**Driverless forklift that loads trucks with two pallets at a time**

**Who and why**
- For the dispatch hall of a consumer-goods factory that fills road trucks all day and lacks drivers.
- It takes two pallets of cartons side by side into the truck, sets them down and returns by itself.

**Load**
- 600 kg on each pallet, load centre 600 mm.
- Pallets 1,200 × 1,000, entered on the 1,000 mm side. On each side of the middle there is an opening from 72.5 to 355 mm, 100 mm high and open to the floor.
- The pair is set down at any overall width from 2,100 to 2,300 mm. Reaching both walls of a 2,450 mm trailer would be welcome.
- Fork tops rise to at least 400 mm, at 80 mm/s or more.

**Travel**
- 1 m/s or more, and able to turn into line without running forward or back.
- Laden on dock levellers up to 6 %, damp floor included, also while setting down the last row. Levellers to EN 1398 can reach 12.5 %; working there would be welcome.

**Limits**
- Length 2,500 mm, height 2,450 mm, width 2,100 mm when driving empty.
- Mass without pallets: 2,000 kg.

**Power**
- 48 V, working draw up to 3.5 kW, 8 hours' running a day with charging stops between trucks.
- The site's 100 A charger touches the left side about 300 mm above the floor, with three contacts at 40 mm pitch.

**Safety**
- People walk in the hall. ISO 3691-4 applies, with crushing gaps to ISO 13854.

**Business**
- 12 vehicles a year, built to order.
- Middle price: cost counts, but a blocked dock costs more.
- The maker is a small builder of special trucks with the usual machining, fabrication and finishing. It has suppliers for castings, forgings, mouldings, profiles, hydraulics and electronics.

The designer's answer:

Heights are from the floor. Lengths are from the back of the bulkhead, positive toward the forks.

## What the pallets demand

1. **Load cases.** Two pallets weigh 1,200 kg, or 11.8 kN, and act 600 mm ahead of the fork heels. The harder cases are one pallet alone, which twists the lift sideways, and a tine that meets an obstacle during sideways movement.

2. **Wheels under the load, no counterweight.** Take a counterbalanced truck with a 1,350 mm body and its axle 150 mm behind the heels. It must balance 1,200 kg × 750 mm = 900 kg m. With its mass centred 525 mm behind the axle, that takes 1,714 kg, or about 2,290 kg with a third in hand, which is over the limit. Low-lift forks with built-in wheels can't reach 400 mm, and they would scrub when moved sideways. I use two fixed legs, a mast and two sideways-moving stations.

3. **One fork and one narrow blade per pallet.** The leg, 90 mm wide, shares the pallet's outer opening with the outer tine.
   - The opening is 282.5 mm. Leg and gaps (2.5, 5 and 10 mm) use 107.5 mm, which leaves 175 mm for tine and movement.
   - A 100 mm fork would leave 75 mm of movement per side; the brief needs 100 mm.
   - A 40 mm blade leaves 135 mm, so the pair can be set down from 2,080 to 2,350 mm wide.
   - Each station moves ±100 mm. In the last 65 mm outward the pallet's middle runner stands over the leg, so it can be carried there but not set down. Safety switches forbid lowering.

## Standing on the floor

4. **Legs.** Each is one piece of 90 mm S355 plate. On level floor it carries most when one station is right out and the other right in, which moves the pair 100 mm off centre: 1,200 kg × 1,405/1,310 × (0.5 + 100/1,590) + about 300 kg of truck = 1,025 kg, or 10.1 kN. The weakest section, 44.5 mm high, lies 515 mm behind the bogie: 10.1 kN × 515 mm / 29,700 mm³ = 175 MPa, against a yield of 315 MPa at this thickness, and away from any weld. The well for the wheels is milled out, so its cheeks have no seam.

5. **Bogies.** Two 90 mm wheels share each leg's load at about 510 kg each on level floor, against a rating of 550 kg. With the mass centred some 0.75 m up, a 6 % slope down toward the forks adds 2,850 × 0.06 × 0.75/(4 × 1.31) = 24 kg to each. A 100 mm wheel would touch the pallet deck.

6. **One sprung drive wheel.** With two castors and two bogies there are five supports, so a rigid drive wheel could lose the floor. Parallel links let it move ±12 mm and keep the steering axis upright. Two springs of 82 N/mm, compressed 45 mm, give 7.4 kN; with the unit's own weight about 8.5 kN reach the floor.

## Moving and stopping

7. **Traction.** At 1,650 kg plus pallets, 6 % and 1.5 % rolling resistance need 2,850 × 9.81 × 0.075 × 0.125 m = 262 N m. The bought 3 kW, 33:1 wheel drive gives 300 N m. Holding on that slope needs friction of 1.68/8.5 = 0.20. The 21 N m brake gives 5.5 kN at the tread, so grip sets the limit. A hard, smooth tyre would slide sooner on a damp floor; this one is soft polyurethane of 80 Shore A, rated for 900 kg, with 20 grooves across its tread to let the water out.

8. **Steering.** Turning at standstill takes about 0.7 × 8.5 kN × 28 mm = 170 N m. A servo through 50:1 and 100/18 teeth is rated at 300 N m. At ±90° the truck pivots about the point midway between its bogies.

## Lifting and spreading

9. **Lift.** Pallets, carriage and stations weigh about 1,710 kg. With 2:1 chains the ram needs 33.6 kN. With the pair 100 mm off centre, two of the mast's side pads (point 10) press with 2.8 kN each; at a friction of 0.17 that adds 2 × 2.8 × 0.17 × 2 = 1.9 kN, which makes 35.5 kN. A 63 mm bore gives 37.4 kN at 120 bar. Friction in rollers, sheaves and seals comes on top; the relief valve opens at 150 bar, or 46.8 kN. The 9.5 l/min pump raises the carriage at 102 mm/s. A direct 400 mm ram would halve the force but leave the carriage's hoses in a loose loop. Here they run over pulleys on the ram, which rises at half speed and keeps them taut.

10. **Mast.** The rollers stand 690 mm apart. One loaded station right out, with the empty one right in, would put about 6.7 kN on a side roller rated at 7 kN, which leaves nothing for a blocked tine (point 12). So four bronze pads, 60 mm high and 70 mm wide, take the side thrust on the mast's webs, with 0.2 mm of play; the side rollers are set 1.3 mm clear. The end stops need the track beyond the rollers, so the pads sit between them, 530 mm apart, and the same station puts 6.7 × 690/530 = 8.7 kN on a pad. The recesses over their screws hold grease. A tie makes both roller plates share the bending.

11. **Sideways movement.** Four greased bronze shoes per station ride on C45 rails. The load's tilt and weight press them with about 39 kN in all; at a friction of 0.17 that takes 6.6 kN. The 40/25 cylinder is rated at 9 kN, and relief valves stop it at about 11 kN.

12. **Blade.** The full 11.1 kN at its tip gives about 900 MPa. Wear steel of 450 HB yields at about 1,200 MPa; structural steel would bend. The same push, close to the floor, would put 11.1 kN × 848/690 = 13.6 kN on a lower side roller of the mast, and with point 10's load 13.6 + 6.7 = 20.3 kN, almost three times its rating. The lower bronze pad takes it instead: 11.1 kN × 768/530 + 8.7 kN = 24.8 kN, or about 8 MPa on its face. At the fork's tip, the full push would pull with 11.1 kN × 1,190 mm / (2 × 83.3 mm) = 79 kN on each of two M12 screws, which bear about 70 kN even in class 10.9: they must become larger or stand wider, and the blade's screws are still to be worked out.

## Seeing people and the truck

13. **Scanners.** A mapping scanner stands on a gantry about 2 m up. Six safety scanners keep watch: front, both front corners, both ends of the frame, and backward under the forks. The lowered forks hide the floor from the rear one, so speed toward them is limited to 0.3 m/s until the carriage has risen 165 mm. A plain radio command could get lost unnoticed, so the safety controller exchanges fail-safe telegrams with the entrances of fenced places, through the computer and the radio. In such a place it stops the truck when someone steps in, or when the telegrams stay away for half a second, and only while they report this truck inside and the place shut may the carriage come below its 165 mm. The radio sits behind the plastic console, at the end that faces the dock door; its reach into a trailer is to be tested.

## Leads that must follow

14. Two hoses and two cables reach the carriage over pulleys of 80 mm radius, eight hose diameters. An energy chain serves each station. The drive's leads hang in loops that allow ±90°. The leads of the gantry's scanner, lamps and stop buttons run inside the posts.

## Making twelve a year

- **Chassis, carriage, stations:** S355 plate and tube, cut flat or sawn, then welded. No casting pattern pays at this volume. Rail seats and most pivot bores are finished after welding.
- **Gantry, lid, hood, skirt:** S235 tube and sheet, sawn, or laser cut and bent.
- **Head covers, console, cap:** vacuum-formed ABS. The tools are cheap, and the shapes must release from them.
- **Pins, bosses, sheaves:** turned; running pins are ground.
- **Shoes, side pads:** sawn from the same 70 × 45 mm bronze bar and milled.
- **Bought:** wheel drive, slewing ring, fork arms, mast sections and rollers, cylinders, power pack, battery, scanners and electronics.

## Assembly and service

1. Weld and coat the chassis, with the mast's tracks and webs masked, as rollers and side pads run on them. Fit bogies, castors and low scanners.
2. Fit the power pack, then the drive unit, links and springs.
3. Pin the lift cylinder. Build the carriage with its stations, mill its side pads to suit the mast's measured width, grease them and lower it into the mast.
4. Add sheaves, chains, forks, blades, height encoder, battery and isolator.
5. Fit the tested electrical plate, skirt, covers, console, gantry and lid.
6. Fill and bleed the hydraulics, prove the stop circuit, calibrate.

To change a load wheel, two roll pins are punched out: the pivot's, so that the bogie lifts out of the leg, and the axle's. Jack screws unload the drive springs. The side covers come off with three screws each. The mast's webs are brushed with grease, and the side pads are renewed after 0.5 mm of wear, before the side rollers touch; for that the carriage is lifted out of the mast.

## Check against the brief

- **2 × 600 kg at 600 mm:** legs and lift met by calculation, the lift cylinder with only about 5 % in hand at 120 bar. Not shown for the load wheels: their 3 % on a slope rests on estimated masses, so the truck must be weighed and, if need be, wheels found with a higher rating. A tine blocked sideways with one pallet right out can put 24.8 kN on one of the mast's side pads; they are to be tested. Missed for a fork blocked at its tip: its screws are too weak and must be changed (point 12).
- **Width of the pair, 2,100 to 2,300 mm:** met, 2,080 to 2,350 mm. **Walls of a 2,450 mm trailer:** missed by 100 mm.
- **Pallet openings:** met, with 10 mm beside the blade and above the legs. Pallets with a closed perimeter base can't be taken, as the legs stand in them.
- **Fork height and speed:** met, 475 mm and 102 mm/s.
- **Travel speed:** met on the level, 1.19 m/s; on slopes over 3 % the safety controller allows only 0.5 m/s. **Turning into line:** met, ±90°.
- **6 % laden:** motor torque met, 262 of 300 N m. Grip on a damp floor is to be tested, as one wheel both drives and brakes; climbing needs a friction of 0.25. The drive wheel's soft, grooved tyre wears faster than a hard one; if it still slips, the wheel needs stiffer springs and ballast beside it, as its leads need the room above. 300 kg would bring the 0.25 down to 0.20, with 290 of the motor's 300 N m; room and total mass must be checked first, and a tyre found that bears 8.5 + 2.9 = 11.4 kN, as this one is rated for 8.8 kN. Setting down the last row is to be tested too, as the legs have only about 1 mm left under the pallet deck there, and that only if the slope begins 200 mm behind the pallets. If it begins right behind them, the truck pitches by 3.7 % and the legs reach 85 + 505 × 0.037 = 104 mm under a 100 mm deck: the buyer must name the distance, or the legs must be made lower there.
- **12.5 % leveller:** missed. The mast can't tilt and one braked wheel is too little; a tilt sensor allows only a creep back.
- **Length, height, empty width:** met, about 2,210, 2,200 and 1,900 mm with the stations drawn in.
- **Mass:** met on an estimate of 1,650 kg, to be weighed; ballast for damp floors would leave only about 50 kg.
- **48 V, 3.5 kW, 8 hours:** the battery holds 11 kWh, or 3.2 hours at full draw. The day depends on charging stops: at full draw it takes 28 kWh, so they must add 17 kWh, or 3.5 hours at 100 A. The buyer must confirm them; to be tested. Traction and pump motor are rated at 70 A and 80 A, or 7.2 kW together: their working draw is still to be worked out, and if it passes 3.5 kW, the controls must keep them from running at once.
- **Charger contacts:** height and pitch met, 303 mm and 40 mm. They lie about 490 mm inside the frame's end, so the charger's reach must be asked of the buyer.
- **ISO 13854:** met at the tower's edges, with 25 mm or more. Missed between blade and leg (5 mm), over the legs (about 10 mm) and under the lowered tines (20 mm). Lowered forks blind the rear scanner, so pick-up places and docks must be fenced, at the site's cost, to which the buyer has yet to agree, with entrances that register the truck as it drives in, and stop it by safety-rated radio when someone steps in; only there may the carriage come below its 165 mm.
- **ISO 3691-4:** not shown; stability, stopping distances and the safety functions' performance levels are to be worked out, then tested.
- **Middle price:** not costed.

## Still open

- **Grip test on a damp floor:** holds up the model's release. The model doesn't have the ballast and stiffer springs that the test may call for.
- **Screws of forks and blades:** hold up the model's release. The forks' must become larger or stand wider; the blades' are to be worked out.
- **Start of the slope behind the last row:** holds up the release of the legs until the buyer names it.
- **Fenced places:** don't hold up the model, but no truck may start work without them, or before the radio's reach into the trailers is tested.

design.py (build123d, millimetres) builds the pieces and their assembly, and ends with product, the parts list, where each made piece names the folder of its shop programs. Its other words: bodies: what moves as one, the first standing still; joins: how the copies of a body hold; joints: a tree, each at 0 in the pose drawn; flexible: thin and springy; stops: copies that meet at the end of a range; loops: pins that close a linkage; couples: gears, screws, belts and cables; rolls: how it runs on the floor; springs: their two ends; cables: drawn only; order: each copy with the way it comes from, and how far; show: about six seconds of the product at work; along: threaded on before the wire is fixed; seat: steadied by a rider; carries: the load of its use; yearly: how many are made in a year; spec: the ratings, loads, sizes and flows of such a product; drives: what moves each axis; tools: tool points with their payload; unit: two parts of one bought reducer or screw. Part 1 of 6:

FILE: design.py
"""Driverless two-station forklift for loading trucks. The head faces -y, the forks point to +y, y = 0 is the back of the bulkhead."""

import functools
import math

from build123d import *


SIDES = (-1, 1)
UP, DOWN, LEFT, RIGHT, FRONT, BACK = (0, 0, 1), (0, 0, -1), (-1, 0, 0), (1, 0, 0), (0, -1, 0), (0, 1, 0)
ON = (Align.CENTER, Align.CENTER, Align.MIN)
UNDER = (Align.CENTER, Align.CENTER, Align.MAX)

# Metric screws: pitch, clearance hole, socket head diameter, key
PITCH = {3: 0.5, 4: 0.7, 5: 0.8, 6: 1, 8: 1.25, 10: 1.5, 12: 1.75, 16: 2}
CLEAR = {3: 3.4, 4: 4.5, 5: 5.5, 6: 6.6, 8: 9, 10: 11, 12: 13.5, 16: 17.5}
HEAD = {3: 5.5, 4: 7, 5: 8.5, 6: 10, 8: 13, 10: 16, 12: 18, 16: 24}
KEY = {3: 2.5, 4: 3, 5: 4, 6: 5, 8: 6, 10: 8, 12: 10, 16: 14}
BUTTON = {5: (9.5, 2.75), 6: (10.5, 3.3), 8: (14, 4.4)}  # head diameter and height
SUNK = 2.24  # countersunk head, in diameters
CIRCLIP = {20: (19, 1.2, 4, 2.6, 3.6), 30: (28.6, 1.5, 5, 3.5, 4.2)}  # DIN 471: groove, thickness, lug, back, gap
PANEL_HOLE = 22.3  # for 22 mm operators
CAMERA_HOLE, POST_WAY, LED_WINDOW = 12.5, 25, 24
PIN_PLAY, PIN_TIGHT, BEARING_TIGHT = 0.04, 0.04, 0.015
M4_THREAD, M5_THREAD, M6_THREAD, M10_THREAD, M12_THREAD = 10, 12, 14, 24, 28  # depths of blind threads
VENT_HOLE = 5  # in closed sections, for welding

# Axes
DRIVE_Y = -210
WHEELBASE = 1310
STEER_RANGE = 90
SPRING_TRAVEL = 12
LIFT_STROKE = 400
RAISED = 80
TRAVEL_LIFT = 165  # from here up, a pallet clears the legs and the rear scanner's view
SHIFT = 100  # to each side of mid-stroke
SHIFTED = -35
SHIFT_RANGE = [s * SHIFT - SHIFTED for s in SIDES]
PAYLOAD, LOAD_CENTRE = 600, 600  # kg on each station
GRADIENT = 6

# Tower: the black box behind the head
BULKHEAD_T = 15
FACE_Y = -BULKHEAD_T
TOWER_HALF, TOWER_DEEP, TOWER_TOP, TOWER_T = 400, 430, 1400, 12
TOWER_IN = TOWER_HALF - TOWER_T
FLOOR_T, SHELF_T, SHELF_Z, SHELF_DEEP, SHELF_TONGUE = 20, 12, 600, 246.5, (45, 265)
UPPER_WAY, LOWER_WAY, WAY_SLOT, WAY_HOLE = (130, 1320), (170, 550), (100, 50), 30  # cable ways
SCANNER_WAY_Z, REAR_WAY_X, LINER_T, LINER_LIP = 486, 200, 2, 4
TIE_H, TIE_T, TIE_Z = 80, 20, 1300
LID_T = 4
HOOD_HALF, HOOD_T, HOOD_FRONT, HOOD_BACK = 280, 2, (FACE_Y, 1535), (420, 1430)
REAR_COVER_Z, REAR_COVER_T = 1060, 3
FINGER_GAP, HAND_GAP = 25, 100  # ISO 13854: kept where the carriage passes the edges of tower, rear cover and wings

# Wide frame
FRAME_HALF, END_T = 950, 12
BEAM_HALF = FRAME_HALF - END_T
BEAM_Z, BEAM_TOP, STEP_Z = 190, 390, 270
FRONT_BEAM_W, BEAM_WALL, SET_BACK = 80, 6, 8
REAR_BEAM_Y, REAR_BEAM_W, REAR_BEAM_WALL = 160, 100, 8
BEAM_BACK = REAR_BEAM_Y + REAR_BEAM_W
REAR_BEAM_VENT = (REAR_BEAM_Y + REAR_BEAM_W / 2, BEAM_Z + 25)
UPPER_PLUG, LOWER_PLUG = (514, 336), (490, 240)  # x and z of the screws that shut the front beams' vents after welding
TOP_PLUG = (820, 17.5)  # x and y of the one on top of each wing
WING_T, WING_Y, END_BACK = 5, (24, 392), 480  # the carriage passes these back edges by a finger's gap or more
WING_TOP = BEAM_TOP + WING_T
BRACE_Y, BRACE_T, SKIN_T, SKIN_INSET = (40, 380), 10, 5, 6
BRACE_END, NOTCH_X, NOTCH_Z, TIER_TOP, KNEE_X, BRACE_TOP = 936, 850, 478, 565, 718, 1000
SIDE_SCANNER = (875, sum(BRACE_Y) / 2)
NAME_PLATE, NAME_PLATE_AT = (150, 95, 1), (-572, 518)

# Support legs and load wheels
LEG_X, LEG_W, LEG_Z, LEG_TOP, HEEL_TOP, KNEE_TOP = 795, 90, 24, 90, 85, 106  # its top stays under a pallet's deck when the truck pitches on a leveller, and its knee under the carriage
LEG_UNDERSIDE = ((420, 46, 150), (600, 40, 400), (910, LEG_Z))  # laden, it clears a dock leveller's crest of 11 per cent
LOAD_Y = DRIVE_Y + WHEELBASE
LOAD_D, LOAD_W, LOAD_CORE, TANDEM = 90, 52, 70, 140
LOAD_Z = LOAD_D / 2
CHEEK_T, ROCKER_T, ROCKER_GAP, ROCKER_HALF, ROCKER_TIP = 9, 8, 0.5, 22, (135, 10)
BOGIE_PIN, BOGIE_BUSH, BOGIE_HUB = 20, (23, 20), 35
ROCKER_IN = LEG_W / 2 - CHEEK_T - ROCKER_GAP - ROCKER_T
WELL_L, WELL_R, WHEEL_WAY, LEDGE_Z = 298, 12, 240, 34  # the bogie's well in the leg; the rockers' tips stop on the ledges at its ends
BOGIE_SWING = math.degrees(math.atan2(*ROCKER_TIP[::-1]) + math.asin((LOAD_Z - LEDGE_Z) / math.hypot(*ROCKER_TIP)))
LEG_END, LEG_NOSE_L, LEG_NOSE_Z, LEG_POINT = LOAD_Y + 220, 60, (58, 80), (58, 35)
AXLE_D, BEARING_D, BEARING_W, BEARING_RING, BEARING_IN = 25, 52, 15, 33.6, 2  # 6205
BEARING_X = LOAD_W / 2 - BEARING_IN - BEARING_W
ROLL_PIN_D, ROLL_PIN_L, SPACER_BORE, SPACER_D = 4, 36, AXLE_D + 0.2, 33
SPACER_GAP = 0.5  # a wheel's spacers stand clear of the welded rockers
ROCKER_X, CHEEK_X = ROCKER_IN + ROCKER_T / 2, (LEG_W - CHEEK_T) / 2

# Deck, skirt and castors
DECK_Z, DECK_T, DECK_HOLE, SILL = 205, 25, 316, (9, 15.6)
DECK_TOP = DECK_Z + DECK_T
SKIRT_Z, SKIRT_T, SKIRT_HALF, SKIRT_FRONT = 50, 5, 467, -455
SKIRT_CORNER, SKIRT_KNUCKLE = (SKIRT_HALF, -402, 152), (100, SKIRT_FRONT, 400)
LENS_Z, LENS_H, LENS_T, LENS_X, LENS_Y, LENS_R, LENS_LAP, LED_SLOT = 158, 38, 5, 138, -130, 14, 12, 18
SCAN_SLOT_Z, SCAN_SLOT_H, SCAN_SLOT_X, SCAN_POST, SCAN_SLOT_Y = 96, 36, 300, 12, -170
SCANNER_W, SCANNER_BASE, SCANNER_H, SCANNER_BOLTS = 76, 42, 80, 56
SEAT_BLOCK_W, SEAT_BLOCK_H = 80, 40
SCANNER_Y = SKIRT_FRONT + SCANNER_W / 2 + 10
CORNER_SCANNER, CORNER_TURN = (365, -355), 30  # from the skirt's corners two more look back under the wings, outside the legs' knees
SKIRT_LUG, SKIRT_LUG_X, SKIRT_LUG_Y = (30, 25, 25), 58, -220
REAR_SCANNER_Y, BRACKET_W, BRACKET_T, BRACKET_Z, BRACKET_BOLTS = 80, 140, 5, (105, 185), (116, 40)  # it looks out under forks and pallets, lifted for travel
CASTOR_X, CASTOR_D, CASTOR_W, CASTOR_TRAIL, CASTOR_BOLTS, CASTOR_T = 280, 150, 50, 40, (105, 80), 8
DECK_WAY = (370, -80)

# Drive unit, about the steering axis
WHEEL_D, WHEEL_W, RIM_D, WHEEL_WEB, WHEEL_BOLTS = 250, 80, 200, 16, 80
WHEEL_Z = WHEEL_D / 2
TYRE_GROOVES = (20, 4, 6)  # across the tread, for damp floors: count, width, depth
LAYSHAFT_X, HELICAL_RATIO, BEVEL_RATIO = 90, 4, 8.25
CASE_Z, CASE_TOP, NECK_TOP, MOTOR_TOP, MOTOR_D = 256, 296, 385, 640, 164
GEAR_Z, GEAR_W, BRAKE_TOP, ENCODER_TOP, BRAKE_PLUG = 262, 10, 695, 730, (-45, 0)
STEER_FLANGE, CARRIER_Z, SERVO_Z, RING_SINK = 12, (400, 420), (460, 610), 11
MODULE, RING_TEETH, PINION_TEETH, BACKLASH = 3, 100, 18, 0.2
PINION_X = MODULE * (RING_TEETH + PINION_TEETH) / 2
RING_BORE, RING_RACE, RING_TOP, OUTER_BOLTS, INNER_BOLTS = 172, 228, 336, 260, 200
PINION_Z, PINION_W, STEER_SHAFT, STEER_RATIO, STEER_BOLTS, STEER_PILOT = 310, 28, 20, 50, 68, 60
KEY_W, KEY_L, KEY_SHAFT_DEPTH, KEY_HUB_DEPTH = 6, 25, 3.5, 2.8  # DIN 6885
SEAT_Z, SEAT_T, SEAT_HALF, SEAT_DEEP = 345, 20, 240, 250
SEAT_TOP = SEAT_Z + SEAT_T
REGISTER, REGISTER_PLAY = 3, 0.04  # spigots centre both races and the steering gearbox
RING_SENSOR_D, RING_SENSOR_H, RING_SENSOR_FLANGE, RING_SENSOR_BOLTS, RING_SENSOR_SHAFT = 58, 70, (104, 72), 84, 12
RING_SENSOR_X = -PINION_X

# Suspension
PIVOT_T, LINK_T, LINK_GAP, LINK_W, THRUST = 25, 20, 1, 50, (20.2, 35, 3)
LINK_Y, LINK_Z, LINK_TUBE_Y, LINK_TUBE = -45, (400, 540), -97, (35, 5)
LINK_L = LINK_Y - DRIVE_Y
PIVOT_X = SEAT_HALF + PIVOT_T
LINK_X = PIVOT_X + THRUST[2] + LINK_GAP
LINK_SWING = math.degrees(math.asin(SPRING_TRAVEL / LINK_L))
PIVOT_D, PIVOT_BUSH, PIVOT_THREAD, PIVOT_TAIL, PIVOT_NECK, PIVOT_WASHER = 20, 23, 16, 22, (13.2, 4.8), (17, 30, 3)  # ISO 7379; the shoulder passes right through its reamed plate
SPRING_X, SPRING_Z, SPRING_D, SPRING_WIRE, SPRING_COILS, SPRING_FITTED, SPRING_FREE = SEAT_HALF + PIVOT_T / 2, 585, 72, 11, 8, 150, 195  # 8.5 kN on the wheel, which leaves the castors just loaded
CUP_D, CUP_T, CUP_PIN, CUP_SEAT = 76, 10, 12, 13
JACK_GAP, JACK_L, JACK_IN, ARM_NOSE, ARM_FOOT = 58, 120, 18, 30, 30  # backed off, the jack screws free the springs
JACK_Z = SPRING_Z + SPRING_FITTED + CUP_T
ARM_Z = JACK_Z + JACK_GAP

# Mast and lift, with the carriage at its lowest
MAST_Y, CHANNEL_W, CHANNEL_H, CHANNEL_FLANGE, CHANNEL_WEB, CHANNEL_Z = 362, 135.4, 53, 23, 12.7, (135, 1390)  # the rolled mast section for 88.4 combined bearings
MAST_FRONT = MAST_Y - CHANNEL_W / 2
ROLLER_D, ROLLER_W, ROLLER_H, ROLLER_Z, ROLLER_STUD = 88.4, 30, 44, (215, 905), 25
ROLLER_PLATE_X, ROLLER_PLATE_T, ROLLER_PLATE_Y, ROLLER_WASHER = 291, 40, (310, TOWER_DEEP - FINGER_GAP), (13, 35, 5)
ROLLER_X = ROLLER_PLATE_X + ROLLER_PLATE_T
ROLLER_PLATE_TOP = ROLLER_Z[1] + 45
SIDE_PAD, SIDE_PAD_Z, SIDE_PAD_GRIP, SIDE_PAD_BOLTS = (60, 70, TOWER_IN - CHANNEL_WEB - ROLLER_X - 0.2), (ROLLER_Z[0] + 80, ROLLER_Z[1] - 80), 20, 36  # they take the side thrust, between the rollers, clear of the end stops
CARRIAGE_TIE_Y, CARRIAGE_TIE_Z = (ROLLER_PLATE_Y[0], TOWER_DEEP - HAND_GAP), (805, 875)
SWITCH_L, MAST_SWITCH_GAP, SHIFT_SWITCH_GAP, SWITCH_X, SWITCH_LUG, SWITCH_LUG_Y = 60, 2, 2, -323, (85, 40, 10), 283  # M12 safety switches; the mast's one sees a roller plate from travel height up
RAM_Y, RAM_Z, RAM_LUG_X, LUG_T, KEEPER_R, PIN_HEAD = 340, 265, 18, 20, 23, 5
LIFT_CYLINDER = dict(bore=63, rod=35, closed=425, tube=75, pin=30, eye=60, eye_w=35, neck=34, base=28, piston=50, gland=67, port=16.7)
SHIFT_CYLINDER = dict(bore=40, rod=25, closed=375, tube=50, pin=20, eye=40, eye_w=25, neck=24, base=18, piston=32, gland=65, port=13.2)
SHEAVE_Z = RAM_Z + LIFT_CYLINDER["closed"] + RAISED / 2
CHAIN_X, CHAIN_R, CHAIN_D = 58, 54, 15
SHEAVE_W, SHEAVE_BUSH = 36, (34, 30)
COLLAR_T, COLLAR_D, COLLAR_BOLT_Y = 15, 100, 245
CHAIN_LUG_Z, CHAIN_LUG_T, CHAIN_LUG_GAP = 200, 25, 8  # its notch passes the ram's collar, lugs and pin head, with room for the scatter of both weldments
STOP_D, STOP_WASHER, ANCHOR_STUD, ANCHOR_HEAD, BANJO_L = 16, (16.5, 24, 4), 70, 40, 26
HOSE_D, HOSE_RISE, HOSE_CLIP_W, HOSE_CLIP_T, HOSE_CLIP_ARM = 10, 7.8, 15, 2, 14.5  # P-clips
HOSE_PITCH, HOSE_CLAMP, CLAMP_COVER, CLAMP_PAD, CLAMP_Z = 20, (36, 30, 27), 3, (50, 30, 15), 385  # twin clamps DIN 3015-3, on the shelf's edge and on the yoke
PULLEY_R, PULLEY_W = 80, 40  # hoses and cables bend to 8 diameters over pulleys that rise with the ram
PULLEY_X = CHAIN_X + (SHEAVE_W + PULLEY_W) / 2 + 0.2
DROP_X, HOSE_WAY = (-220, -240), (28, 70)  # where the carriage's cables come down behind the battery; the lift hose's slot in the tower floor
DROP_Y, RISER_Y = SHELF_DEEP + HOSE_RISE, SHELF_DEEP + HOSE_CLAMP[2] / 2

# Carriage, stations and forks, at their lowest
# An EPAL 3 pallet, 1,200 x 1,000, is open from 72.5 to 355 off its middle and 100 high. The fork enters one opening; the narrow blade shares the other with the leg
BAR_HALF, BAR_Y, BAR_T, BAR_Z, BAR_H = 912, 475, 40, 168, 250
BAR_MID, BAR_TOP = BAR_Y + BAR_T / 2, BAR_Z + BAR_H
BAR_STOCK, BAR_CUTTER, BAR_CLAMP_X = 2, 20, (400, 620, 840)  # the rails' seats are milled after welding
RAIL_L, RAIL_H, RAIL_SCREW_PITCH, RAIL_SCREWS, RAIL_DOWELS, DOWEL_D, DOWEL_L = 620, 25, 140, 5, 420, 10, 32
RAIL_SUNK = 1  # the shoes run over the screw heads
RAIL_X, BAR_LAND = BAR_HALF - RAIL_L / 2, BAR_HALF - RAIL_L - 5
SHOE_L, SHOE_LIP, SHOE_GROOVE, SHOE_BACK, SHOE_PLAY, SHOE_X, SHOE_BOLTS = 100, 15, 20, 25, 0.2, (-155, 120), 60
GREASE_WAY, GREASE_DEEP, GREASE_FEED, GREASE_FEED_Y, NIPPLE_THREAD, NIPPLE_HOLE = 5, 55, 4, 15, 8, 20
STATION_X, STATION_HALF, STATION_T, STATION_Z, STATION_WINDOW = 640, 305, 25, (113, 475), (170, 160, 40)
STATION_Y = BAR_Y + BAR_T + SHOE_LIP
FORK_X, FORK_W, FORK_T, FORK_L, FORK_Z, FORK_TIP, HEEL_R = 250, 100, 40, 1150, 35, 24, 20  # 100 x 40 fork section, inboard of the station's middle
FORK_POINT = (70, 80)  # the tip's width, and the length of its taper
FORK_Y = STATION_Y + STATION_T
HEEL_Y, FORK_TOP = FORK_Y + FORK_T, FORK_Z + FORK_T
FORK_BOLT_X, FORK_BOLT_Z = 25, (160, 440)
BLADE_T, BLADE_H, BLADE_TIP, BLADE_POINT, BLADE_SENSOR_X = 40, 55, 36, (28, 80), 19  # as stiff under the load as the fork, and bears the shift's whole force at its tip
BLADE_BOLT_Y, BLADE_BOLT_Z = (STATION_Y + STATION_T / 2, HEEL_Y - 18), (140, 180, 220, 335, 450)  # two rows of class 10.9: into the plate's edge, and into the seat
BLADE_X = STATION_HALF  # its inner face passes the leg by 5 when the station is right in
SEAT_STOCK, RUNNER_HALF = 1, 72.5
SET_DOWN_X = LEG_X - LEG_W / 2 - RUNNER_HALF - 2.5  # further out, the pallet's middle runner stands over the leg, and the plate's window uncovers a safety switch
GROOVE_W, GROOVE_IN, SENSOR_D, SENSOR_IN, SENSOR_DEEP, SENSOR_POCKET = 6, 12, 12, 15, 40, (90, 14)
PALLET_CAMERA, PALLET_CAMERA_Z, LOAD_SENSOR, LOAD_SENSOR_AT = (120, 50, 32), 150, (60, 44, 30), (235, 138)
SHIFT_Z, SHIFT_Y = 500, (BAR_Y + STATION_Y) / 2
YOKE_X = STATION_X - SHIFT_CYLINDER["closed"] - SHIFT
BOSS_D, BOSS_L, SHIFT_KEEPER_R = 44, 14.5, 17
CARRIAGE_BOX_X, CARRIAGE_BOX_Z = 200, 230
END_LINK, END_LINK_WALL, END_LINK_BOLTS, LOOP_R = (30, 23, 16), 3.5, 14, 48  # an energy chain takes each station's leads through the shift
LOOP_X, TRAY, LEAD_CLIP_X = 60, (390, 45, 10), 218  # the middle of its bend with the station right in
LOOP_Y, TRAY_TOP = STATION_Y + STATION_T / 2, BAR_TOP + BAR_STOCK
VALVE, VALVE_PORTS = (170, 100, 90), (4, 2, 36)  # columns, rows and pitch, with room for a spanner on G1/4 fittings
JUNCTION, JUNCTION_PORTS = (170, 100, 110), (5, 3, 28)

# Covers of the head
WALL, SEAM = 4, 2
COVER_Z, BROW_Z, SHOULDER_Z, CONSOLE_TOP = 231, 1166, 1275, 1435
COVER_HALF, COVER_TAPER, COVER_FRONT, COVER_BOW, COVER_CORNER = 463, 1.5, 443, 1800, 150
CROWN_Z, FACE_SLOPE, SIDE_SLOPE = 910, 0.78, 0.16  # the skin leans in above CROWN_Z, to these slopes at the brow
WHITE_HALF, FLARE_Z, FLARE_HALF = 323, 1020, 396
COVER_BACK = FACE_Y - 1
SEAL_T, SEAL_LIP = 4, (10, 1.5)  # as fitted: 6 mm of sponge, squeezed by a third between the console's back edge and bulkhead, lid and hood
HUMP_HALF, CONSOLE_BACK = (290, 272), FACE_Y - SEAL_T
POST_BAR, SIDE_POST_Y, SIDE_SCREW_Z, FRONT_POST_Y, FRONT_POST_X, FRONT_SCREW_Z = 25, -73, (420, 590, 885), -380, 240, (300, 850)
VENT, VENT_AT = (125, 10), (-160, 371)
CHARGER, CHARGER_AT, CHARGER_FACE, PAD_PITCH, PAD_D, PAD_SUNK = (124, 46), (-160, 303), 461, 40, 30, 4
WINDOW = (CHARGER[0] + 4, CHARGER[1] + 4, 6)
LEDGE_X, LEDGE_BAR, LEDGE_SCREW_Y, CLIP_T, CLIP_W = 305, 20, (-60, -130), 3, 50
MAGNET_Y, MAGNET, KEEPER_DISC, GLUE_T = -245, (20, 6, 10), (25, 2), 0.1  # hold the side covers' front edges
LIMITER, LIMITER_HOLE = (6.6, 8.06, WALL + 0.2), 8  # steel sleeves keep the screws from crushing the covers

# Console, along its slope from the middle of the screen
SCREEN, SCREEN_Z, SCREEN_BOLTS = (260, 170, 10), 1333, (220, 130)
STOP_X, BUTTON_X, BUTTON_PITCH, CAMERA_V = 213, -206, 70, 100
BEACON_AT, SOCKET_AT = (175, -85), (-215, -85)
GLASS, GLASS_ROOM, CAMERA, LEGEND, STEM, PLUG_H = (226, 136, 1), 1.2, (130, 24, 20), (70, 1), 26, 45
BEACON_D, BEACON_STALK, BEACON_H = 85, 85, 87
PENDANT, PENDANT_Z = (70, 170, 45), 1555

# Gantry
GANTRY_HALF, POST_W, POST_D, POST_WALL, POST_R = 390, 50, 150, 4, 8
GANTRY_IN, GANTRY_Y = GANTRY_HALF - POST_W, FACE_Y - POST_D / 2
POST_Z, GANTRY_TOP = SHOULDER_Z + 3, 2120
FOOT_W, FOOT_T, FOOT_BOLT_Z = 44, 10, (1298, 1340, 1382)
SIDE_STOP = (-70, 1405)
CROSS_Z, CROSS_TOP, CROSS_T, CROSS_Y, WEB_T = 1805, 1945, 4, (-157, -40), 3
NOSE_Y, NOSE_R, GUSSET = -128, 88, 28
CROSS_MID = (CROSS_Z + CROSS_TOP) / 2
HATCH, HATCH_LAP, HATCH_T = (600, 80), 20, 2  # a hand reaches the scanner's plug and the post's grommet through it
LIDAR_Y, LIDAR_D, LIDAR_H, LIDAR_BOLTS, LIDAR_WAY = -115, 104, 80, 56, 20
CAP_HALF, CAP_DEEP, CAP_Z, CAP_H, CAP_WALL, CAP_DRAFT, CAP_SCREW_X = 396, 164, GANTRY_TOP + 1, 79, 3, 3, 280
CAP_INSIDE, LAMP_RAIL_T = CAP_Z + CAP_H - CAP_WALL, 5
LAMP_X, LAMP_Z, LAMP_LENS, LEDS, LED_PITCH = 240, 2156, (210, 46, 3), 6, 34
TAPE_W, TAPE_T = 5, 0.8  # foam tape takes up the formed wall's unevenness
LENS_BACK, LED_STRIP_T = SKIRT_T + TAPE_T, 4  # the skirt's long lenses lie on the same tape, and grow freely when warm
LAMP_WEB_Y, LAMP_BOARD, LAMP_HOLES, STANDOFF, BOARD_T, BOARD_HOLE = -135, (200, 40), (136, 28), 8, 1.6, 3.2

# Electrics: place on the bulkhead (x, z), case (wide, high, deep), sockets (columns, rows)
HEAT_HALF, HEAT_Z, HEAT_T = 310, (890, 1245), 8
ON_HEAT_PLATE = {"Traction drive": ((-185, 975), (190, 150, 70), (5, 2)), "Pump drive": ((20, 975), (190, 150, 70), (4, 2)), "Steering drive": ((210, 975), (130, 150, 50), (3, 2)),
                 "Computer": ((-202, 1160), (170, 140, 60), (4, 3)), "Safety controller": ((-27, 1160), (170, 140, 80), (5, 5)), "Converter": ((110, 1160), (90, 140, 45), (2, 4))}
ON_BULKHEAD = {"Main fuse": ((-175, 800), (110, 110, 45), (3, 2)), "Contactor": ((-40, 800), (130, 110, 65), (3, 1)), "Second contactor": ((105, 800), (130, 110, 65), (3, 1)),
               "Sounder": ((205, 800), (60, 70, 35), (1, 1)), "Radio": ((0, 1330), (120, 90, 35), (1, 1)), "Tilt sensor": ((-95, 700), (70, 60, 30), (1, 1))}
ISOLATOR, ISOLATOR_X, KNOB_D, KNOB_H = (110, TIE_H, 36), 320, 44, 30  # on the mast tie, its knob above the lid
OUTPUT_AT, OUTPUT_BOARD, OUTPUT_HOLES = (222, 1160), (110, 80), (100, 70)
BATTERY, BATTERY_Y, BATTERY_FOOT, BATTERY_FOOT_T = (640, 210, 620), 121, 35, 8
BATTERY_Z = SHELF_Z + SHELF_T
MANIFOLD = (90, 170, 140)
PACK_AT, PACK_BOLTS = (95, 500), 82  # y and z of the power pack's axis
ENCODER = (90, TIE_H, 125)  # its wire comes down between the sheaves
WIRE_STUD, WIRE_STUD_L, WIRE_END_H = 4, 8, 12  # the wire's threaded end is screwed into the chain lug


def facing(way, *points):
    """Places on a face that looks that way."""
    return [Plane(p, z_dir=way).location for p in points]


def lifted(places, by):
    return [p * Pos(0, 0, by) for p in places]


def within(parents, places):
    return [a * b for a in parents for b in places]


def corners(wide, high):
    return [Pos(sx * wide / 2, sy * high / 2) for sx in SIDES for sy in SIDES]


def circled(d, count, first=0):
    return [Rot(0, 0, first + 360 * k / count) * Pos(d / 2, 0) for k in range(count)]


def bore(places, d, depth):
    with Locations(*places):
        Cylinder(d / 2, depth, align=UNDER, mode=Mode.SUBTRACT)


def blind(places, d, depth, reamed=False):
    """A blind tapped or reamed hole, with the drill's run-on and point under it."""
    core, drilled = (d - 0.2, depth + 0.5) if reamed else (d - PITCH[d], depth + d / 2)
    bore(places, d, depth)
    bore(places, core, drilled)
    with Locations(*lifted(places, -drilled)):
        Cone(0, core / 2, 0.3 * core, align=UNDER, mode=Mode.SUBTRACT)


def countersunk(places, d, depth, under=0):
    bore(places, CLEAR[d], depth)
    with Locations(*places):
        Cone(CLEAR[d] / 2, SUNK * d / 2 + under, (SUNK * d - CLEAR[d]) / 2 + under, align=UNDER, mode=Mode.SUBTRACT)


def block(x, y, z, mode=Mode.ADD):
    with Locations((sum(x) / 2, sum(y) / 2, sum(z) / 2)):
        Box(abs(x[1] - x[0]), abs(y[1] - y[0]), abs(z[1] - z[0]), mode=mode)


def rod(start, way, d, length, mode=Mode.ADD):
    with Locations(*facing(way, start)):
        Cylinder(d / 2, length, align=ON, mode=mode)


def outline(*points):
    """A face through corners (u, v), or (u, v, radius) where one is rounded."""
    area = sum(a[0] * b[1] - b[0] * a[1] for a, b in zip(points, points[1:] + points[:1]))
    with BuildSketch() as face:
        Polygon(*(p[:2] for p in points[:: 1 if area > 0 else -1]), align=None)
        for p in points:
            if len(p) == 3:
                fillet(face.vertices().sort_by_distance((*p[:2], 0))[0], p[2])
    return face.sketch


def beside(path, by):
    """The path's corners moved to its left, their radii changed to match."""
    ways = [(Vector(b[:2]) - Vector(a[:2])).normalized() for a, b in zip(path, path[1:])]
    moved = []
    for p, a, b in zip(path, ways[:1] + ways, ways + ways[-1:]):
        at = Vector(p[:2]) + Vector(-a.Y - b.Y, a.X + b.X) * by / (1 + a.dot(b))
        moved.append((at.X, at.Y, *(r - math.copysign(1, a.cross(b).Z) * by for r in p[2:])))
    return moved


def band(path, near, far):
    """The section of a bent sheet, between two distances to the left of its path."""
    return outline(*beside(path, near), *beside(path, far)[::-1])


def box_section(wide, high, wall, radius):
    with BuildSketch() as section:
        RectangleRounded(wide, high, radius)
        RectangleRounded(wide - 2 * wall, high - 2 * wall, radius - wall, mode=Mode.SUBTRACT)
    return section.sketch


def turned(*profile):
    """A round piece about z, from its half section (radius, z)."""
    with BuildPart() as piece:
        with BuildSketch(Plane.XZ):
            add(outline(*profile))
        revolve(axis=Axis.Z)
    return piece.part


def ring(inner, outer, length, edge=0.5):
    return turned((inner / 2, 0), (outer / 2 - edge, 0), (outer / 2, edge), (outer / 2, length - edge), (outer / 2 - edge, length), (inner / 2, length))


def gear(teeth):
    """Involute teeth at 20 degrees, the first on +x."""
    pitch = MODULE * teeth / 2
    base, tip, root = pitch * math.cos(math.radians(20)), pitch + MODULE, pitch - 1.25 * MODULE
    involute = lambda r: math.tan(a := math.acos(min(base / r, 1))) - a
    half = lambda r: (math.pi * MODULE / 2 - BACKLASH) / (2 * pitch) + involute(pitch) - involute(r)
    at = lambda r, a: (r * math.cos(a), r * math.sin(a))
    knee, step, edges = root + 0.5 * MODULE, 2 * math.pi / teeth, []
    foot = half(knee) + 0.27 * MODULE / root
    for k in range(teeth):
        for s in SIDES:
            a = k * step
            edges.append(Edge.make_three_point_arc(*(at(r, a + s * half(r)) for r in (knee, pitch, tip))))
            edges.append(Edge.make_three_point_arc(at(knee, a + s * half(knee)), at(root + 0.17 * MODULE, a + s * (0.7 * half(knee) + 0.3 * foot)), at(root, a + s * foot)))
        edges += [Edge.make_line(at(tip, a - half(tip)), at(tip, a + half(tip))), Edge.make_line(at(root, a + foot), at(root, a + step - foot))]
    return Face(Wire.combine(edges)[0])


# The skin of the head


def skin_row(z):
    """Half width, front and bow radius of the head at a height."""
    run = BROW_Z - CROWN_Z
    u = min(max(z - CROWN_Z, 0), run) / run
    lean = run * u * u / 2 + max(z - BROW_Z, 0)
    half = COVER_HALF - (z - DECK_TOP) * math.tan(math.radians(COVER_TAPER)) - SIDE_SLOPE * lean
    return half, COVER_FRONT - FACE_SLOPE * lean, COVER_BOW / (1 - 0.98 * u * u * (3 - 2 * u))


def inset_row(z, wall):
    (half, front, bow), above, below = skin_row(z), skin_row(z + 1), skin_row(z - 1)
    return half - wall * math.hypot(1, (above[0] - below[0]) / 2), front - wall * math.hypot(1, (above[1] - below[1]) / 2), bow - wall


def skin_section(z, wall):
    half, front, bow = inset_row(z, wall)
    corner, back = COVER_CORNER - wall, 40
    side_y = bow - front - math.sqrt((bow - corner) ** 2 - (half - corner) ** 2)
    x = (half - corner) * bow / (bow - corner)
    y = bow - front - math.sqrt(bow**2 - x**2)
    with BuildLine(Plane.XY.offset(z)) as section:
        ThreePointArc((-x, y), (0, -front), (x, y))
        RadiusArc((x, y), (half, side_y), -corner)
        Polyline((half, side_y), (half, back), (-half, back), (-half, side_y))
        RadiusArc((-half, side_y), (-x, y), -corner)
    return section.wire()


@functools.cache
def skin(wall=0):
    """The head's outer body, or the room inside that wall."""
    return Solid.make_loft([skin_section(z, wall) for z in range(CROWN_Z - 23 * 32, SHOULDER_Z + 64, 32)])


def console_top(half):
    """The line of shoulders and hump, seen from the front: (x, z)."""
    right = [(HUMP_HALF[1], CONSOLE_TOP, 22), (HUMP_HALF[0], SHOULDER_Z, 10), (half, SHOULDER_Z)]
    return [*mirrored(right), *right]


@functools.cache
def console_body(wall=0):
    """The sloping top of the head with its hump, or the room inside that wall."""
    low, high = BROW_Z + 1, CONSOLE_TOP + 20
    (half, front, _), (top_half, top_front, _) = inset_row(low, wall), inset_row(high, wall)
    with BuildPart() as body:
        block((-500, 500), (-500, 40), (low, high))
        for s in SIDES:
            with BuildSketch(Plane.XY.offset(low)):
                add(outline((-s * 600, 100), (-s * 600, -front), (s * half, -front, COVER_CORNER - wall), (s * half, 100)))
            lean = Vector(s * (top_half - half), front - top_front, high - low)
            extrude(amount=lean.length, dir=lean.normalized(), mode=Mode.INTERSECT)
        with BuildSketch(Plane.XZ):
            add(outline(*beside(console_top(500), -wall), (500, 1100), (-500, 1100)))
        extrude(amount=500, both=True, mode=Mode.INTERSECT)
        fillet([e for e in body.edges() if e.bounding_box().min.Z > SHOULDER_Z - wall - 1 and rim(e, wall)], 9 - wall)
    return body.part


def rim(edge, wall):
    """True on the edge where the console's slope meets its top."""
    p = edge @ 0.5
    half, front, _ = inset_row(p.Z, wall)
    corner = COVER_CORNER - wall
    return abs(math.hypot(max(abs(p.X) - half + corner, 0), max(corner - front - p.Y, 0)) - corner) < 0.05


@functools.cache
def cap_body(wall=0):
    with BuildPart() as body:
        with BuildSketch(Plane.XY.offset(CAP_Z)):
            with Locations((0, GANTRY_Y)):
                RectangleRounded(2 * (CAP_HALF - wall), CAP_DEEP - 2 * wall, 22 - wall)
        extrude(amount=CAP_H - wall, taper=CAP_DRAFT)
        fillet(body.edges().group_by(Axis.Z)[-1], 14 - wall)
    return body.part


def on_skirt(x):
    """The point of the skirt's inner face on its slanted run."""
    (x0, y0, _), (x1, y1, _) = SKIRT_KNUCKLE, SKIRT_CORNER
    return x, y0 + (abs(x) - x0) * (y1 - y0) / (x1 - x0)


def mirrored(path):
    return [(-p[0], *p[1:]) for p in path[::-1]]


SKIRT_PATH = [(SKIRT_HALF, 0), SKIRT_CORNER, SKIRT_KNUCKLE, *mirrored([(SKIRT_HALF, 0), SKIRT_CORNER, SKIRT_KNUCKLE])]
CORNER_SLOT = [(SKIRT_HALF, SCAN_SLOT_Y), SKIRT_CORNER, on_skirt(SCAN_SLOT_X + SCAN_POST)]  # the scanner sees the floor in front of the wings through it
SKIN_Z = TIER_TOP - SKIN_INSET


def lamp_path(short=0):
    return [(SKIRT_HALF, LENS_Y - short), SKIRT_CORNER, on_skirt(LENS_X + short)]


def on_side(side, y, z):
    """The place on the flank of a side cover."""
    return Pos(side * skin_row(z)[0], y, z) * Rot(0, side * (90 - COVER_TAPER), 0)


# Places that several pieces share
TURN, FLIP, OVER = Rot(0, 0, 180), Rot(0, 180, 0), Rot(180, 0, 0)
HERE, STEER, CARRIAGE = Pos(), Pos(0, DRIVE_Y, 0), Pos(0, 0, RAISED)
PANEL = Plane((0, -skin_row(SCREEN_Z)[1], SCREEN_Z), x_dir=RIGHT, z_dir=(0, -1, FACE_SLOPE)).location
CAP_FACE = Pos(0, GANTRY_Y - CAP_DEEP / 2 + (LAMP_Z - CAP_Z) * math.tan(math.radians(CAP_DRAFT)), LAMP_Z) * Rot(90 - CAP_DRAFT, 0, 0)
WALL_UP = Rot(90, 0, 0)  # on a wall that faces the front
LOWER_BEAM, UPPER_BEAM = Pos(0, SET_BACK + FRONT_BEAM_W / 2, (BEAM_Z + STEP_Z) / 2), Pos(0, FRONT_BEAM_W / 2, (STEP_Z + BEAM_TOP) / 2)
CASTORS = [Pos(s * CASTOR_X, DRIVE_Y, 0) for s in SIDES]
STATIONS = [CARRIAGE * Pos(s * (STATION_X + SHIFTED), 0, 0) for s in SIDES]
FORKS = [station * Pos(-s * FORK_X, 0, 0) for s, station in zip(SIDES, STATIONS)]
BLADES = [station * Pos(s * BLADE_X, 0, 0) for s, station in zip(SIDES, STATIONS)]
WALL_BACK = Rot(-90, 0, 0)  # on a wall that faces the back
PALLET_CAMERA_SEAT = Pos(0, FORK_Y, PALLET_CAMERA_Z) * WALL_BACK
LOAD_SENSOR_SEATS = [Pos(s * LOAD_SENSOR_AT[0], FORK_Y, LOAD_SENSOR_AT[1]) * WALL_BACK for s in SIDES]
RAIL_SEATS = [Pos(s * RAIL_X, BAR_MID, BAR_TOP) for s in SIDES] + [Pos(s * RAIL_X, BAR_MID, BAR_Z) * FLIP for s in SIDES]
SHOE_SEATS = [[Pos(s * x, BAR_MID, z) * turn for z, turn in ((BAR_TOP + RAIL_H, HERE), (BAR_Z - RAIL_H - 0.5, FLIP)) for x in SHOE_X] for s in SIDES]
BOGIES = [Pos(s * LEG_X, LOAD_Y, LOAD_Z) for s in SIDES]
LOAD_WHEELS = [bogie * Pos(0, t * TANDEM / 2, 0) * Rot(0, s * 90, 0) for s, bogie in zip(SIDES, BOGIES) for t in SIDES]
REAR_SCANNER = Pos(0, REAR_SCANNER_Y, BRACKET_Z[1] - BRACKET_T) * OVER
SCANNER_SEATS = [Pos(0, SCANNER_Y, DECK_Z) * OVER] + [Pos(s * SIDE_SCANNER[0], SIDE_SCANNER[1], SKIN_Z - SKIN_T) * Rot(0, 0, 90 + s * 90) * OVER for s in SIDES]
CORNER_SEATS = [Pos(s * CORNER_SCANNER[0], CORNER_SCANNER[1], DECK_Z) * Rot(0, 0, 90 - s * (90 - CORNER_TURN)) * OVER for s in SIDES]
CASES = {name: Pos(x, FACE_Y - HEAT_T * (name in ON_HEAT_PLATE), z) * WALL_UP for name, ((x, z), _, _) in (ON_HEAT_PLATE | ON_BULKHEAD).items()}
OUTPUT_SEAT = Pos(OUTPUT_AT[0], FACE_Y - HEAT_T, OUTPUT_AT[1]) * WALL_UP
LAMP_SEATS = [Pos(s * LAMP_X, LAMP_WEB_Y, LAMP_Z) * WALL_UP for s in SIDES]
JUNCTION_SEAT, VALVE_SEAT = (Pos(s * CARRIAGE_BOX_X, BAR_Y, CARRIAGE_BOX_Z) * WALL_UP for s in SIDES)
ENCODER_SEAT = Pos(0, MAST_FRONT, TIE_Z + TIE_H / 2) * WALL_BACK
SWITCH_LUG_SEAT = Pos(SWITCH_X, SWITCH_LUG_Y - SWITCH_LUG[2], ROLLER_PLATE_TOP + TRAVEL_LIFT) * WALL_UP
CLAMP_PADS = [Pos(s * PULLEY_X, BAR_Y - STATION_T - CLAMP_PAD[2], CLAMP_Z) * WALL_UP for s in SIDES]
FIXED_LINKS = [Pos(s * (LOOP_X + SHIFT + END_LINK[0] / 2), LOOP_Y, TRAY_TOP) for s in SIDES]
MOVING_LINKS = [Pos(s * (END_LINK[0] / 2 - STATION_HALF), LOOP_Y, TRAY_TOP + 2 * LOOP_R) for s in SIDES]
ISOLATOR_SEAT = Pos(ISOLATOR_X, MAST_FRONT - TIE_T, TIE_Z + TIE_H / 2) * WALL_UP
CASE_FOOT, SOCKET_PITCH, SOCKET_D, SOCKET_H = 5, 28, 16, 12


def case_holes(size):
    return corners(size[0] - 14, size[1] - 20)


def case_screws(table):
    return [CASES[name] * p for name, (_, size, _) in table.items() for p in case_holes(size)]


# Hole patterns, each on the face that takes the thread
LOWER_VENTS, UPPER_VENTS = (facing(FRONT, *((s * x, -FRONT_BEAM_W / 2, z - seat.position.Z) for s in SIDES)) for (x, z), seat in ((LOWER_PLUG, LOWER_BEAM), (UPPER_PLUG, UPPER_BEAM)))
UPPER_VENTS += facing(UP, *((s * TOP_PLUG[0], TOP_PLUG[1] - FRONT_BEAM_W / 2, (BEAM_TOP - STEP_Z) / 2) for s in SIDES))
CASTOR_HOLES = within([c * Pos(0, 0, DECK_Z) * OVER for c in CASTORS], corners(*CASTOR_BOLTS))
CHEEK_HOLE = facing(RIGHT, (LEG_W / 2, LOAD_Y, LOAD_Z))
CHEEK_PIN_HOLE = facing(UP, (CHEEK_X, LOAD_Y, LEG_TOP))
AXLE_HOLES = facing(RIGHT, *((ROCKER_T / 2, s * TANDEM / 2, 0) for s in SIDES))
ROCKER_HOLE = facing(RIGHT, (ROCKER_T / 2, 0, 0))
ROCKER_PIN_HOLE = facing(UP, (0, TANDEM / 2, ROCKER_HALF))
HUB_HOLE, HUB_NIPPLE = facing(RIGHT, (ROCKER_IN, 0, 0)), facing(UP, (0, 0, BOGIE_HUB / 2))
PIVOT_CROSS_HOLE, AXLE_CROSS_HOLE = (facing(LEFT, (-ROLL_PIN_L / 2, 0, z)) for z in (CHEEK_X, ROCKER_X))
SCANNER_HOLES = corners(SCANNER_BOLTS, SCANNER_BOLTS)
FRONT_SCANNER_SCREWS, SIDE_SCANNER_SCREWS = (within([seat * OVER for seat in lifted(seats, -t)], SCANNER_HOLES) for seats, t in ((SCANNER_SEATS[:1] + CORNER_SEATS, DECK_T), (SCANNER_SEATS[1:], SKIN_T)))
SKIRT_HOLES = [p for s in SIDES for p in facing((s, 0, 0), *((s * SKIRT_HALF, FACE_Y / 2, z) for z in (80, 175)))]
SKIRT_LUGS = [Plane((x, y, DECK_Z - SKIRT_LUG[0] / 2), x_dir=UP, z_dir=way).location
              for x, y, way in [*((s * SKIRT_HALF, SKIRT_LUG_Y, (s, 0, 0)) for s in SIDES), *((s * SKIRT_LUG_X, SKIRT_FRONT, FRONT) for s in SIDES)]]
BRACKET_HOLES = within([Pos(0, 0, BRACKET_Z[0] + 15 + BRACKET_BOLTS[1] / 2) * WALL_BACK], corners(*BRACKET_BOLTS))
REAR_SCANNER_SCREWS = within([REAR_SCANNER * Pos(0, 0, -BRACKET_T) * OVER], SCANNER_HOLES)
REAR_WAY = facing(BACK, (REAR_WAY_X, 0, REAR_SCANNER.position.Z - SCANNER_BASE / 2))
CHARGER_HOLES = facing(UP, *((-405, CHARGER_AT[0] + s * 40, DECK_TOP) for s in SIDES))
FOOT_HOLES = facing(FRONT, *((s * (GANTRY_IN - FOOT_W / 2), FACE_Y, z) for s in SIDES for z in FOOT_BOLT_Z))
HEAT_HOLES = facing(FRONT, *((s * (HEAT_HALF - 14), FACE_Y, z) for s in SIDES for z in (HEAT_Z[0] + 14, HEAT_Z[1] - 14)))
ARM_HOLES = facing(FRONT, *((s * SPRING_X, FACE_Y, ARM_Z + z) for s in SIDES for z in (-25, 70)))
BULKHEAD_WAYS = [Pos(s * x, 0, z) * WALL_BACK for x, z in (UPPER_WAY, LOWER_WAY) for s in SIDES]
SHELF_CLAMPS = [Pos(s * PULLEY_X, SHELF_DEEP, SHELF_Z + SHELF_T / 2) * WALL_BACK for s in SIDES]
SHELF_CLIPS = [Plane((x, SHELF_DEEP, SHELF_Z + SHELF_T / 2), x_dir=(-s, 0, 0), z_dir=BACK).location for x, s in zip(DROP_X, SIDES)]
BAR_CLIPS = [Plane((s * LEAD_CLIP_X, BAR_MID, TRAY_TOP), x_dir=(s, 0, 0), z_dir=UP).location for s in SIDES]
SHELF_CLIP_HOLES, BAR_CLIP_HOLES = (within(clips, [Pos(HOSE_CLIP_ARM, 0)]) for clips in (SHELF_CLIPS, BAR_CLIPS))
END_LINK_HOLES = [Pos(s * END_LINK_BOLTS / 2, 0) for s in SIDES]
SHIFT_SWITCH_HOLES = [Pos(s * (SET_DOWN_X + STATION_WINDOW[0] / 2), BAR_Y, STATION_Z[1] - STATION_WINDOW[1]) * WALL_UP for s in SIDES]
PACK_HOLES = facing(FRONT, *((0, 0, PACK_AT[1] + s * PACK_BOLTS / 2) for s in SIDES))
BATTERY_HOLES = facing(UP, *((sx * (BATTERY[0] + BATTERY_FOOT) / 2, BATTERY_Y + sy * 70, BATTERY_Z) for sx in SIDES for sy in SIDES))
COLLAR_HOLES = facing(UP, *((s * 16, COLLAR_BOLT_Y, BATTERY_Z) for s in SIDES))
LID_Y = (50, 215, 380)
LID_HOLES = facing(UP, *((s * (TOWER_HALF - TOWER_T / 2), y, TOWER_TOP) for s in SIDES for y in LID_Y))
REAR_SCREW_Z = (REAR_COVER_Z + 40, TOWER_TOP - 50)
REAR_HOLES = facing(BACK, *((s * (TOWER_HALF - TOWER_T / 2), TOWER_DEEP, z) for s in SIDES for z in REAR_SCREW_Z))
TOWER_EDGE_HOLES = facing(UP, *((0, y, TOWER_TOP) for y in LID_Y)) + facing(BACK, *((0, TOWER_DEEP, z) for z in REAR_SCREW_Z))
STOP_Z = (ROLLER_Z[0] - (ROLLER_D + HEAD[STOP_D]) / 2, ROLLER_Z[1] + LIFT_STROKE + (ROLLER_D + HEAD[STOP_D]) / 2)
STOP_HOLES = facing(RIGHT, *((0, 0, z) for z in STOP_Z))
SIDE_PAD_HOLES = [Pos(0, s * SIDE_PAD_BOLTS / 2) for s in SIDES]
ROLLER_PLATE_HOLES = within(facing(RIGHT, *((ROLLER_PLATE_T / 2, MAST_Y, z) for z in SIDE_PAD_Z)), SIDE_PAD_HOLES)
BAR_CLAMP_HOLES = facing(BACK, *((s * x, BAR_Y + BAR_T, BAR_Z + BAR_H / 2) for s in SIDES for x in BAR_CLAMP_X))
RAIL_HOLES = [Pos((k - (RAIL_SCREWS - 1) / 2) * RAIL_SCREW_PITCH, 0) for k in range(RAIL_SCREWS)]
DOWEL_HOLES = [Pos(s * RAIL_DOWELS / 2, 0) for s in SIDES]
SHOE_HOLES = facing(BACK, *((s * SHOE_BOLTS / 2, STATION_Y - BAR_MID, SHOE_BACK / 2) for s in SIDES))
NIPPLE_SEAT = facing(BACK, (0, STATION_Y - BAR_MID, SHOE_BACK / 2))
GREASE_FEEDS = facing(DOWN, *((0, s * GREASE_FEED_Y, 0) for s in SIDES))
FORK_HOLES = facing(BACK, *((s * FORK_BOLT_X, HEEL_Y, z) for s in SIDES for z in FORK_BOLT_Z))
STATION_CASE_HOLES = [within([PALLET_CAMERA_SEAT], case_holes(PALLET_CAMERA)) + within([seat], case_holes(LOAD_SENSOR)) for seat in LOAD_SENSOR_SEATS]
OUTER_HOLES = lifted(circled(OUTER_BOLTS, 8, 22.5), CASE_TOP)
INNER_HOLES = lifted(circled(INNER_BOLTS, 8, 22.5), SEAT_Z + REGISTER)
RING_SENSOR_SEAT = Pos(RING_SENSOR_X, 0, SEAT_TOP)
RING_SENSOR_HOLES = [Pos(0, s * RING_SENSOR_BOLTS / 2) for s in SIDES]
STEER_HOLES = within([Pos(PINION_X, 0, SEAT_TOP)], corners(STEER_BOLTS, STEER_BOLTS))
WHEEL_HOLES = within(facing(LEFT, (WHEEL_WEB / 2, 0, WHEEL_Z)), circled(WHEEL_BOLTS, 5))
LEDGE_HOLES = facing(UP, *((s * LEDGE_X, y, SHOULDER_Z - WALL) for s in SIDES for y in LEDGE_SCREW_Y))
CAP_HOLES = facing(UP, *((s * CAP_SCREW_X, LAMP_WEB_Y + 30, CAP_INSIDE) for s in SIDES))
LIDAR_HOLES = within([Pos(0, LIDAR_Y)], corners(LIDAR_BOLTS, LIDAR_BOLTS))
POST_WAYS = facing(UP, *((s * (GANTRY_HALF - POST_W / 2), LIDAR_Y, SHOULDER_Z) for s in SIDES))
GROMMET_SEAT = facing(LEFT, (GANTRY_IN, LIDAR_Y, CROSS_MID))[0]
HATCH_SEAT = Pos(0, CROSS_Y[1] - 1, CROSS_MID) * WALL_BACK
HATCH_HOLES = [Pos(k * HATCH[0] / 2, s * (HATCH[1] + HATCH_LAP) / 2) for k in (-1, 0, 1) for s in SIDES]
LED_X = [(k - (LEDS - 1) / 2) * LED_PITCH for k in range(LEDS)]
LED_WINDOWS = [CAP_FACE * Pos(s * LAMP_X + x, 0) for s in SIDES for x in LED_X]
SCREEN_HOLES = corners(*SCREEN_BOLTS)
BUTTON_SEATS = [PANEL * Pos(BUTTON_X, k * BUTTON_PITCH) for k in (-1, 0, 1)]
PANEL_STOP, CAMERA_SEAT = PANEL * Pos(STOP_X, 0), PANEL * Pos(0, CAMERA_V)
BEACON_SEAT, SOCKET_SEAT = Pos(*BEACON_AT, CONSOLE_TOP), Pos(*SOCKET_AT, CONSOLE_TOP)
PAD_SEATS = facing(LEFT, *((-CHARGER_FACE, CHARGER_AT[0] + k * PAD_PITCH, CHARGER_AT[1]) for k in (-1, 0, 1)))

RAM_PIN_SEAT = Plane((-RAM_LUG_X - LUG_T, RAM_Y, RAM_Z), x_dir=FRONT, z_dir=RIGHT).location
KEEPER = RAM_PIN_SEAT * Pos(KEEPER_R, 0) * OVER
YOKE_KEEPERS = facing(FRONT, *((s * YOKE_X, BAR_Y - STATION_T, SHIFT_Z - SHIFT_KEEPER_R) for s in SIDES))
STATION_KEEPER = facing(BACK, (0, FORK_Y, SHIFT_Z - SHIFT_KEEPER_R))
KEY_SEAT = Plane((STEER_SHAFT / 2 - KEY_SHAFT_DEPTH, 0, PINION_Z + PINION_W / 2), x_dir=UP, z_dir=RIGHT).location
WHEEL_SEAT = Pos(0, 0, WHEEL_Z) * Rot(0, 90, 0)

# Terminals, sockets and ports, each at its mouth
MOTOR_STUDS = [Rot(0, 0, a) * Pos(0, MOTOR_D / 2 - 11, MOTOR_TOP + 14) for a in (-14, 0, 14)]
BATTERY_POSTS = [(x, 110, BATTERY_Z + BATTERY[2] + SOCKET_H) for x in (100, 130, 160, -160, -130, -100)]  # minus, management, plus; charge plus, pilot, charge minus
CHARGER_STUDS = [(SOCKET_H - 425, CHARGER_AT[0] + k * 24, CHARGER_AT[1]) for k in (-1, 0, 1)]
PUMP_STUDS = [(-LOWER_WAY[0] + s * 25, 30, LOWER_WAY[1]) for s in SIDES]
PACK_PORTS = [(x, MANIFOLD[1] + SOCKET_H, z) for x, z in ((25, 450), (0, 490), (28, 520), (28, 550))]  # lift, rod side, shift return, shift feed
PACK_COILS = [(-22, MANIFOLD[1] + 40, z) for z in (545, 508)]  # lowering valve, lift valve
PACK_GAUGE = (-22, MANIFOLD[1] + 40, 465)  # pressure transmitter in the lift line
WHEEL_ENCODER_PLUGS = [(0, s * 14, ENCODER_TOP + SOCKET_H) for s in SIDES]
RING_SENSOR_PLUG = (0, 0, RING_SENSOR_H + SOCKET_H)
SWITCH_PLUG = (0, 0, SWITCH_L + SOCKET_H)
PALLET_CAMERA_PLUG, LOAD_SENSOR_PLUG = ((0, -size[1] / 2 - SOCKET_H, 14) for size in (PALLET_CAMERA, LOAD_SENSOR))
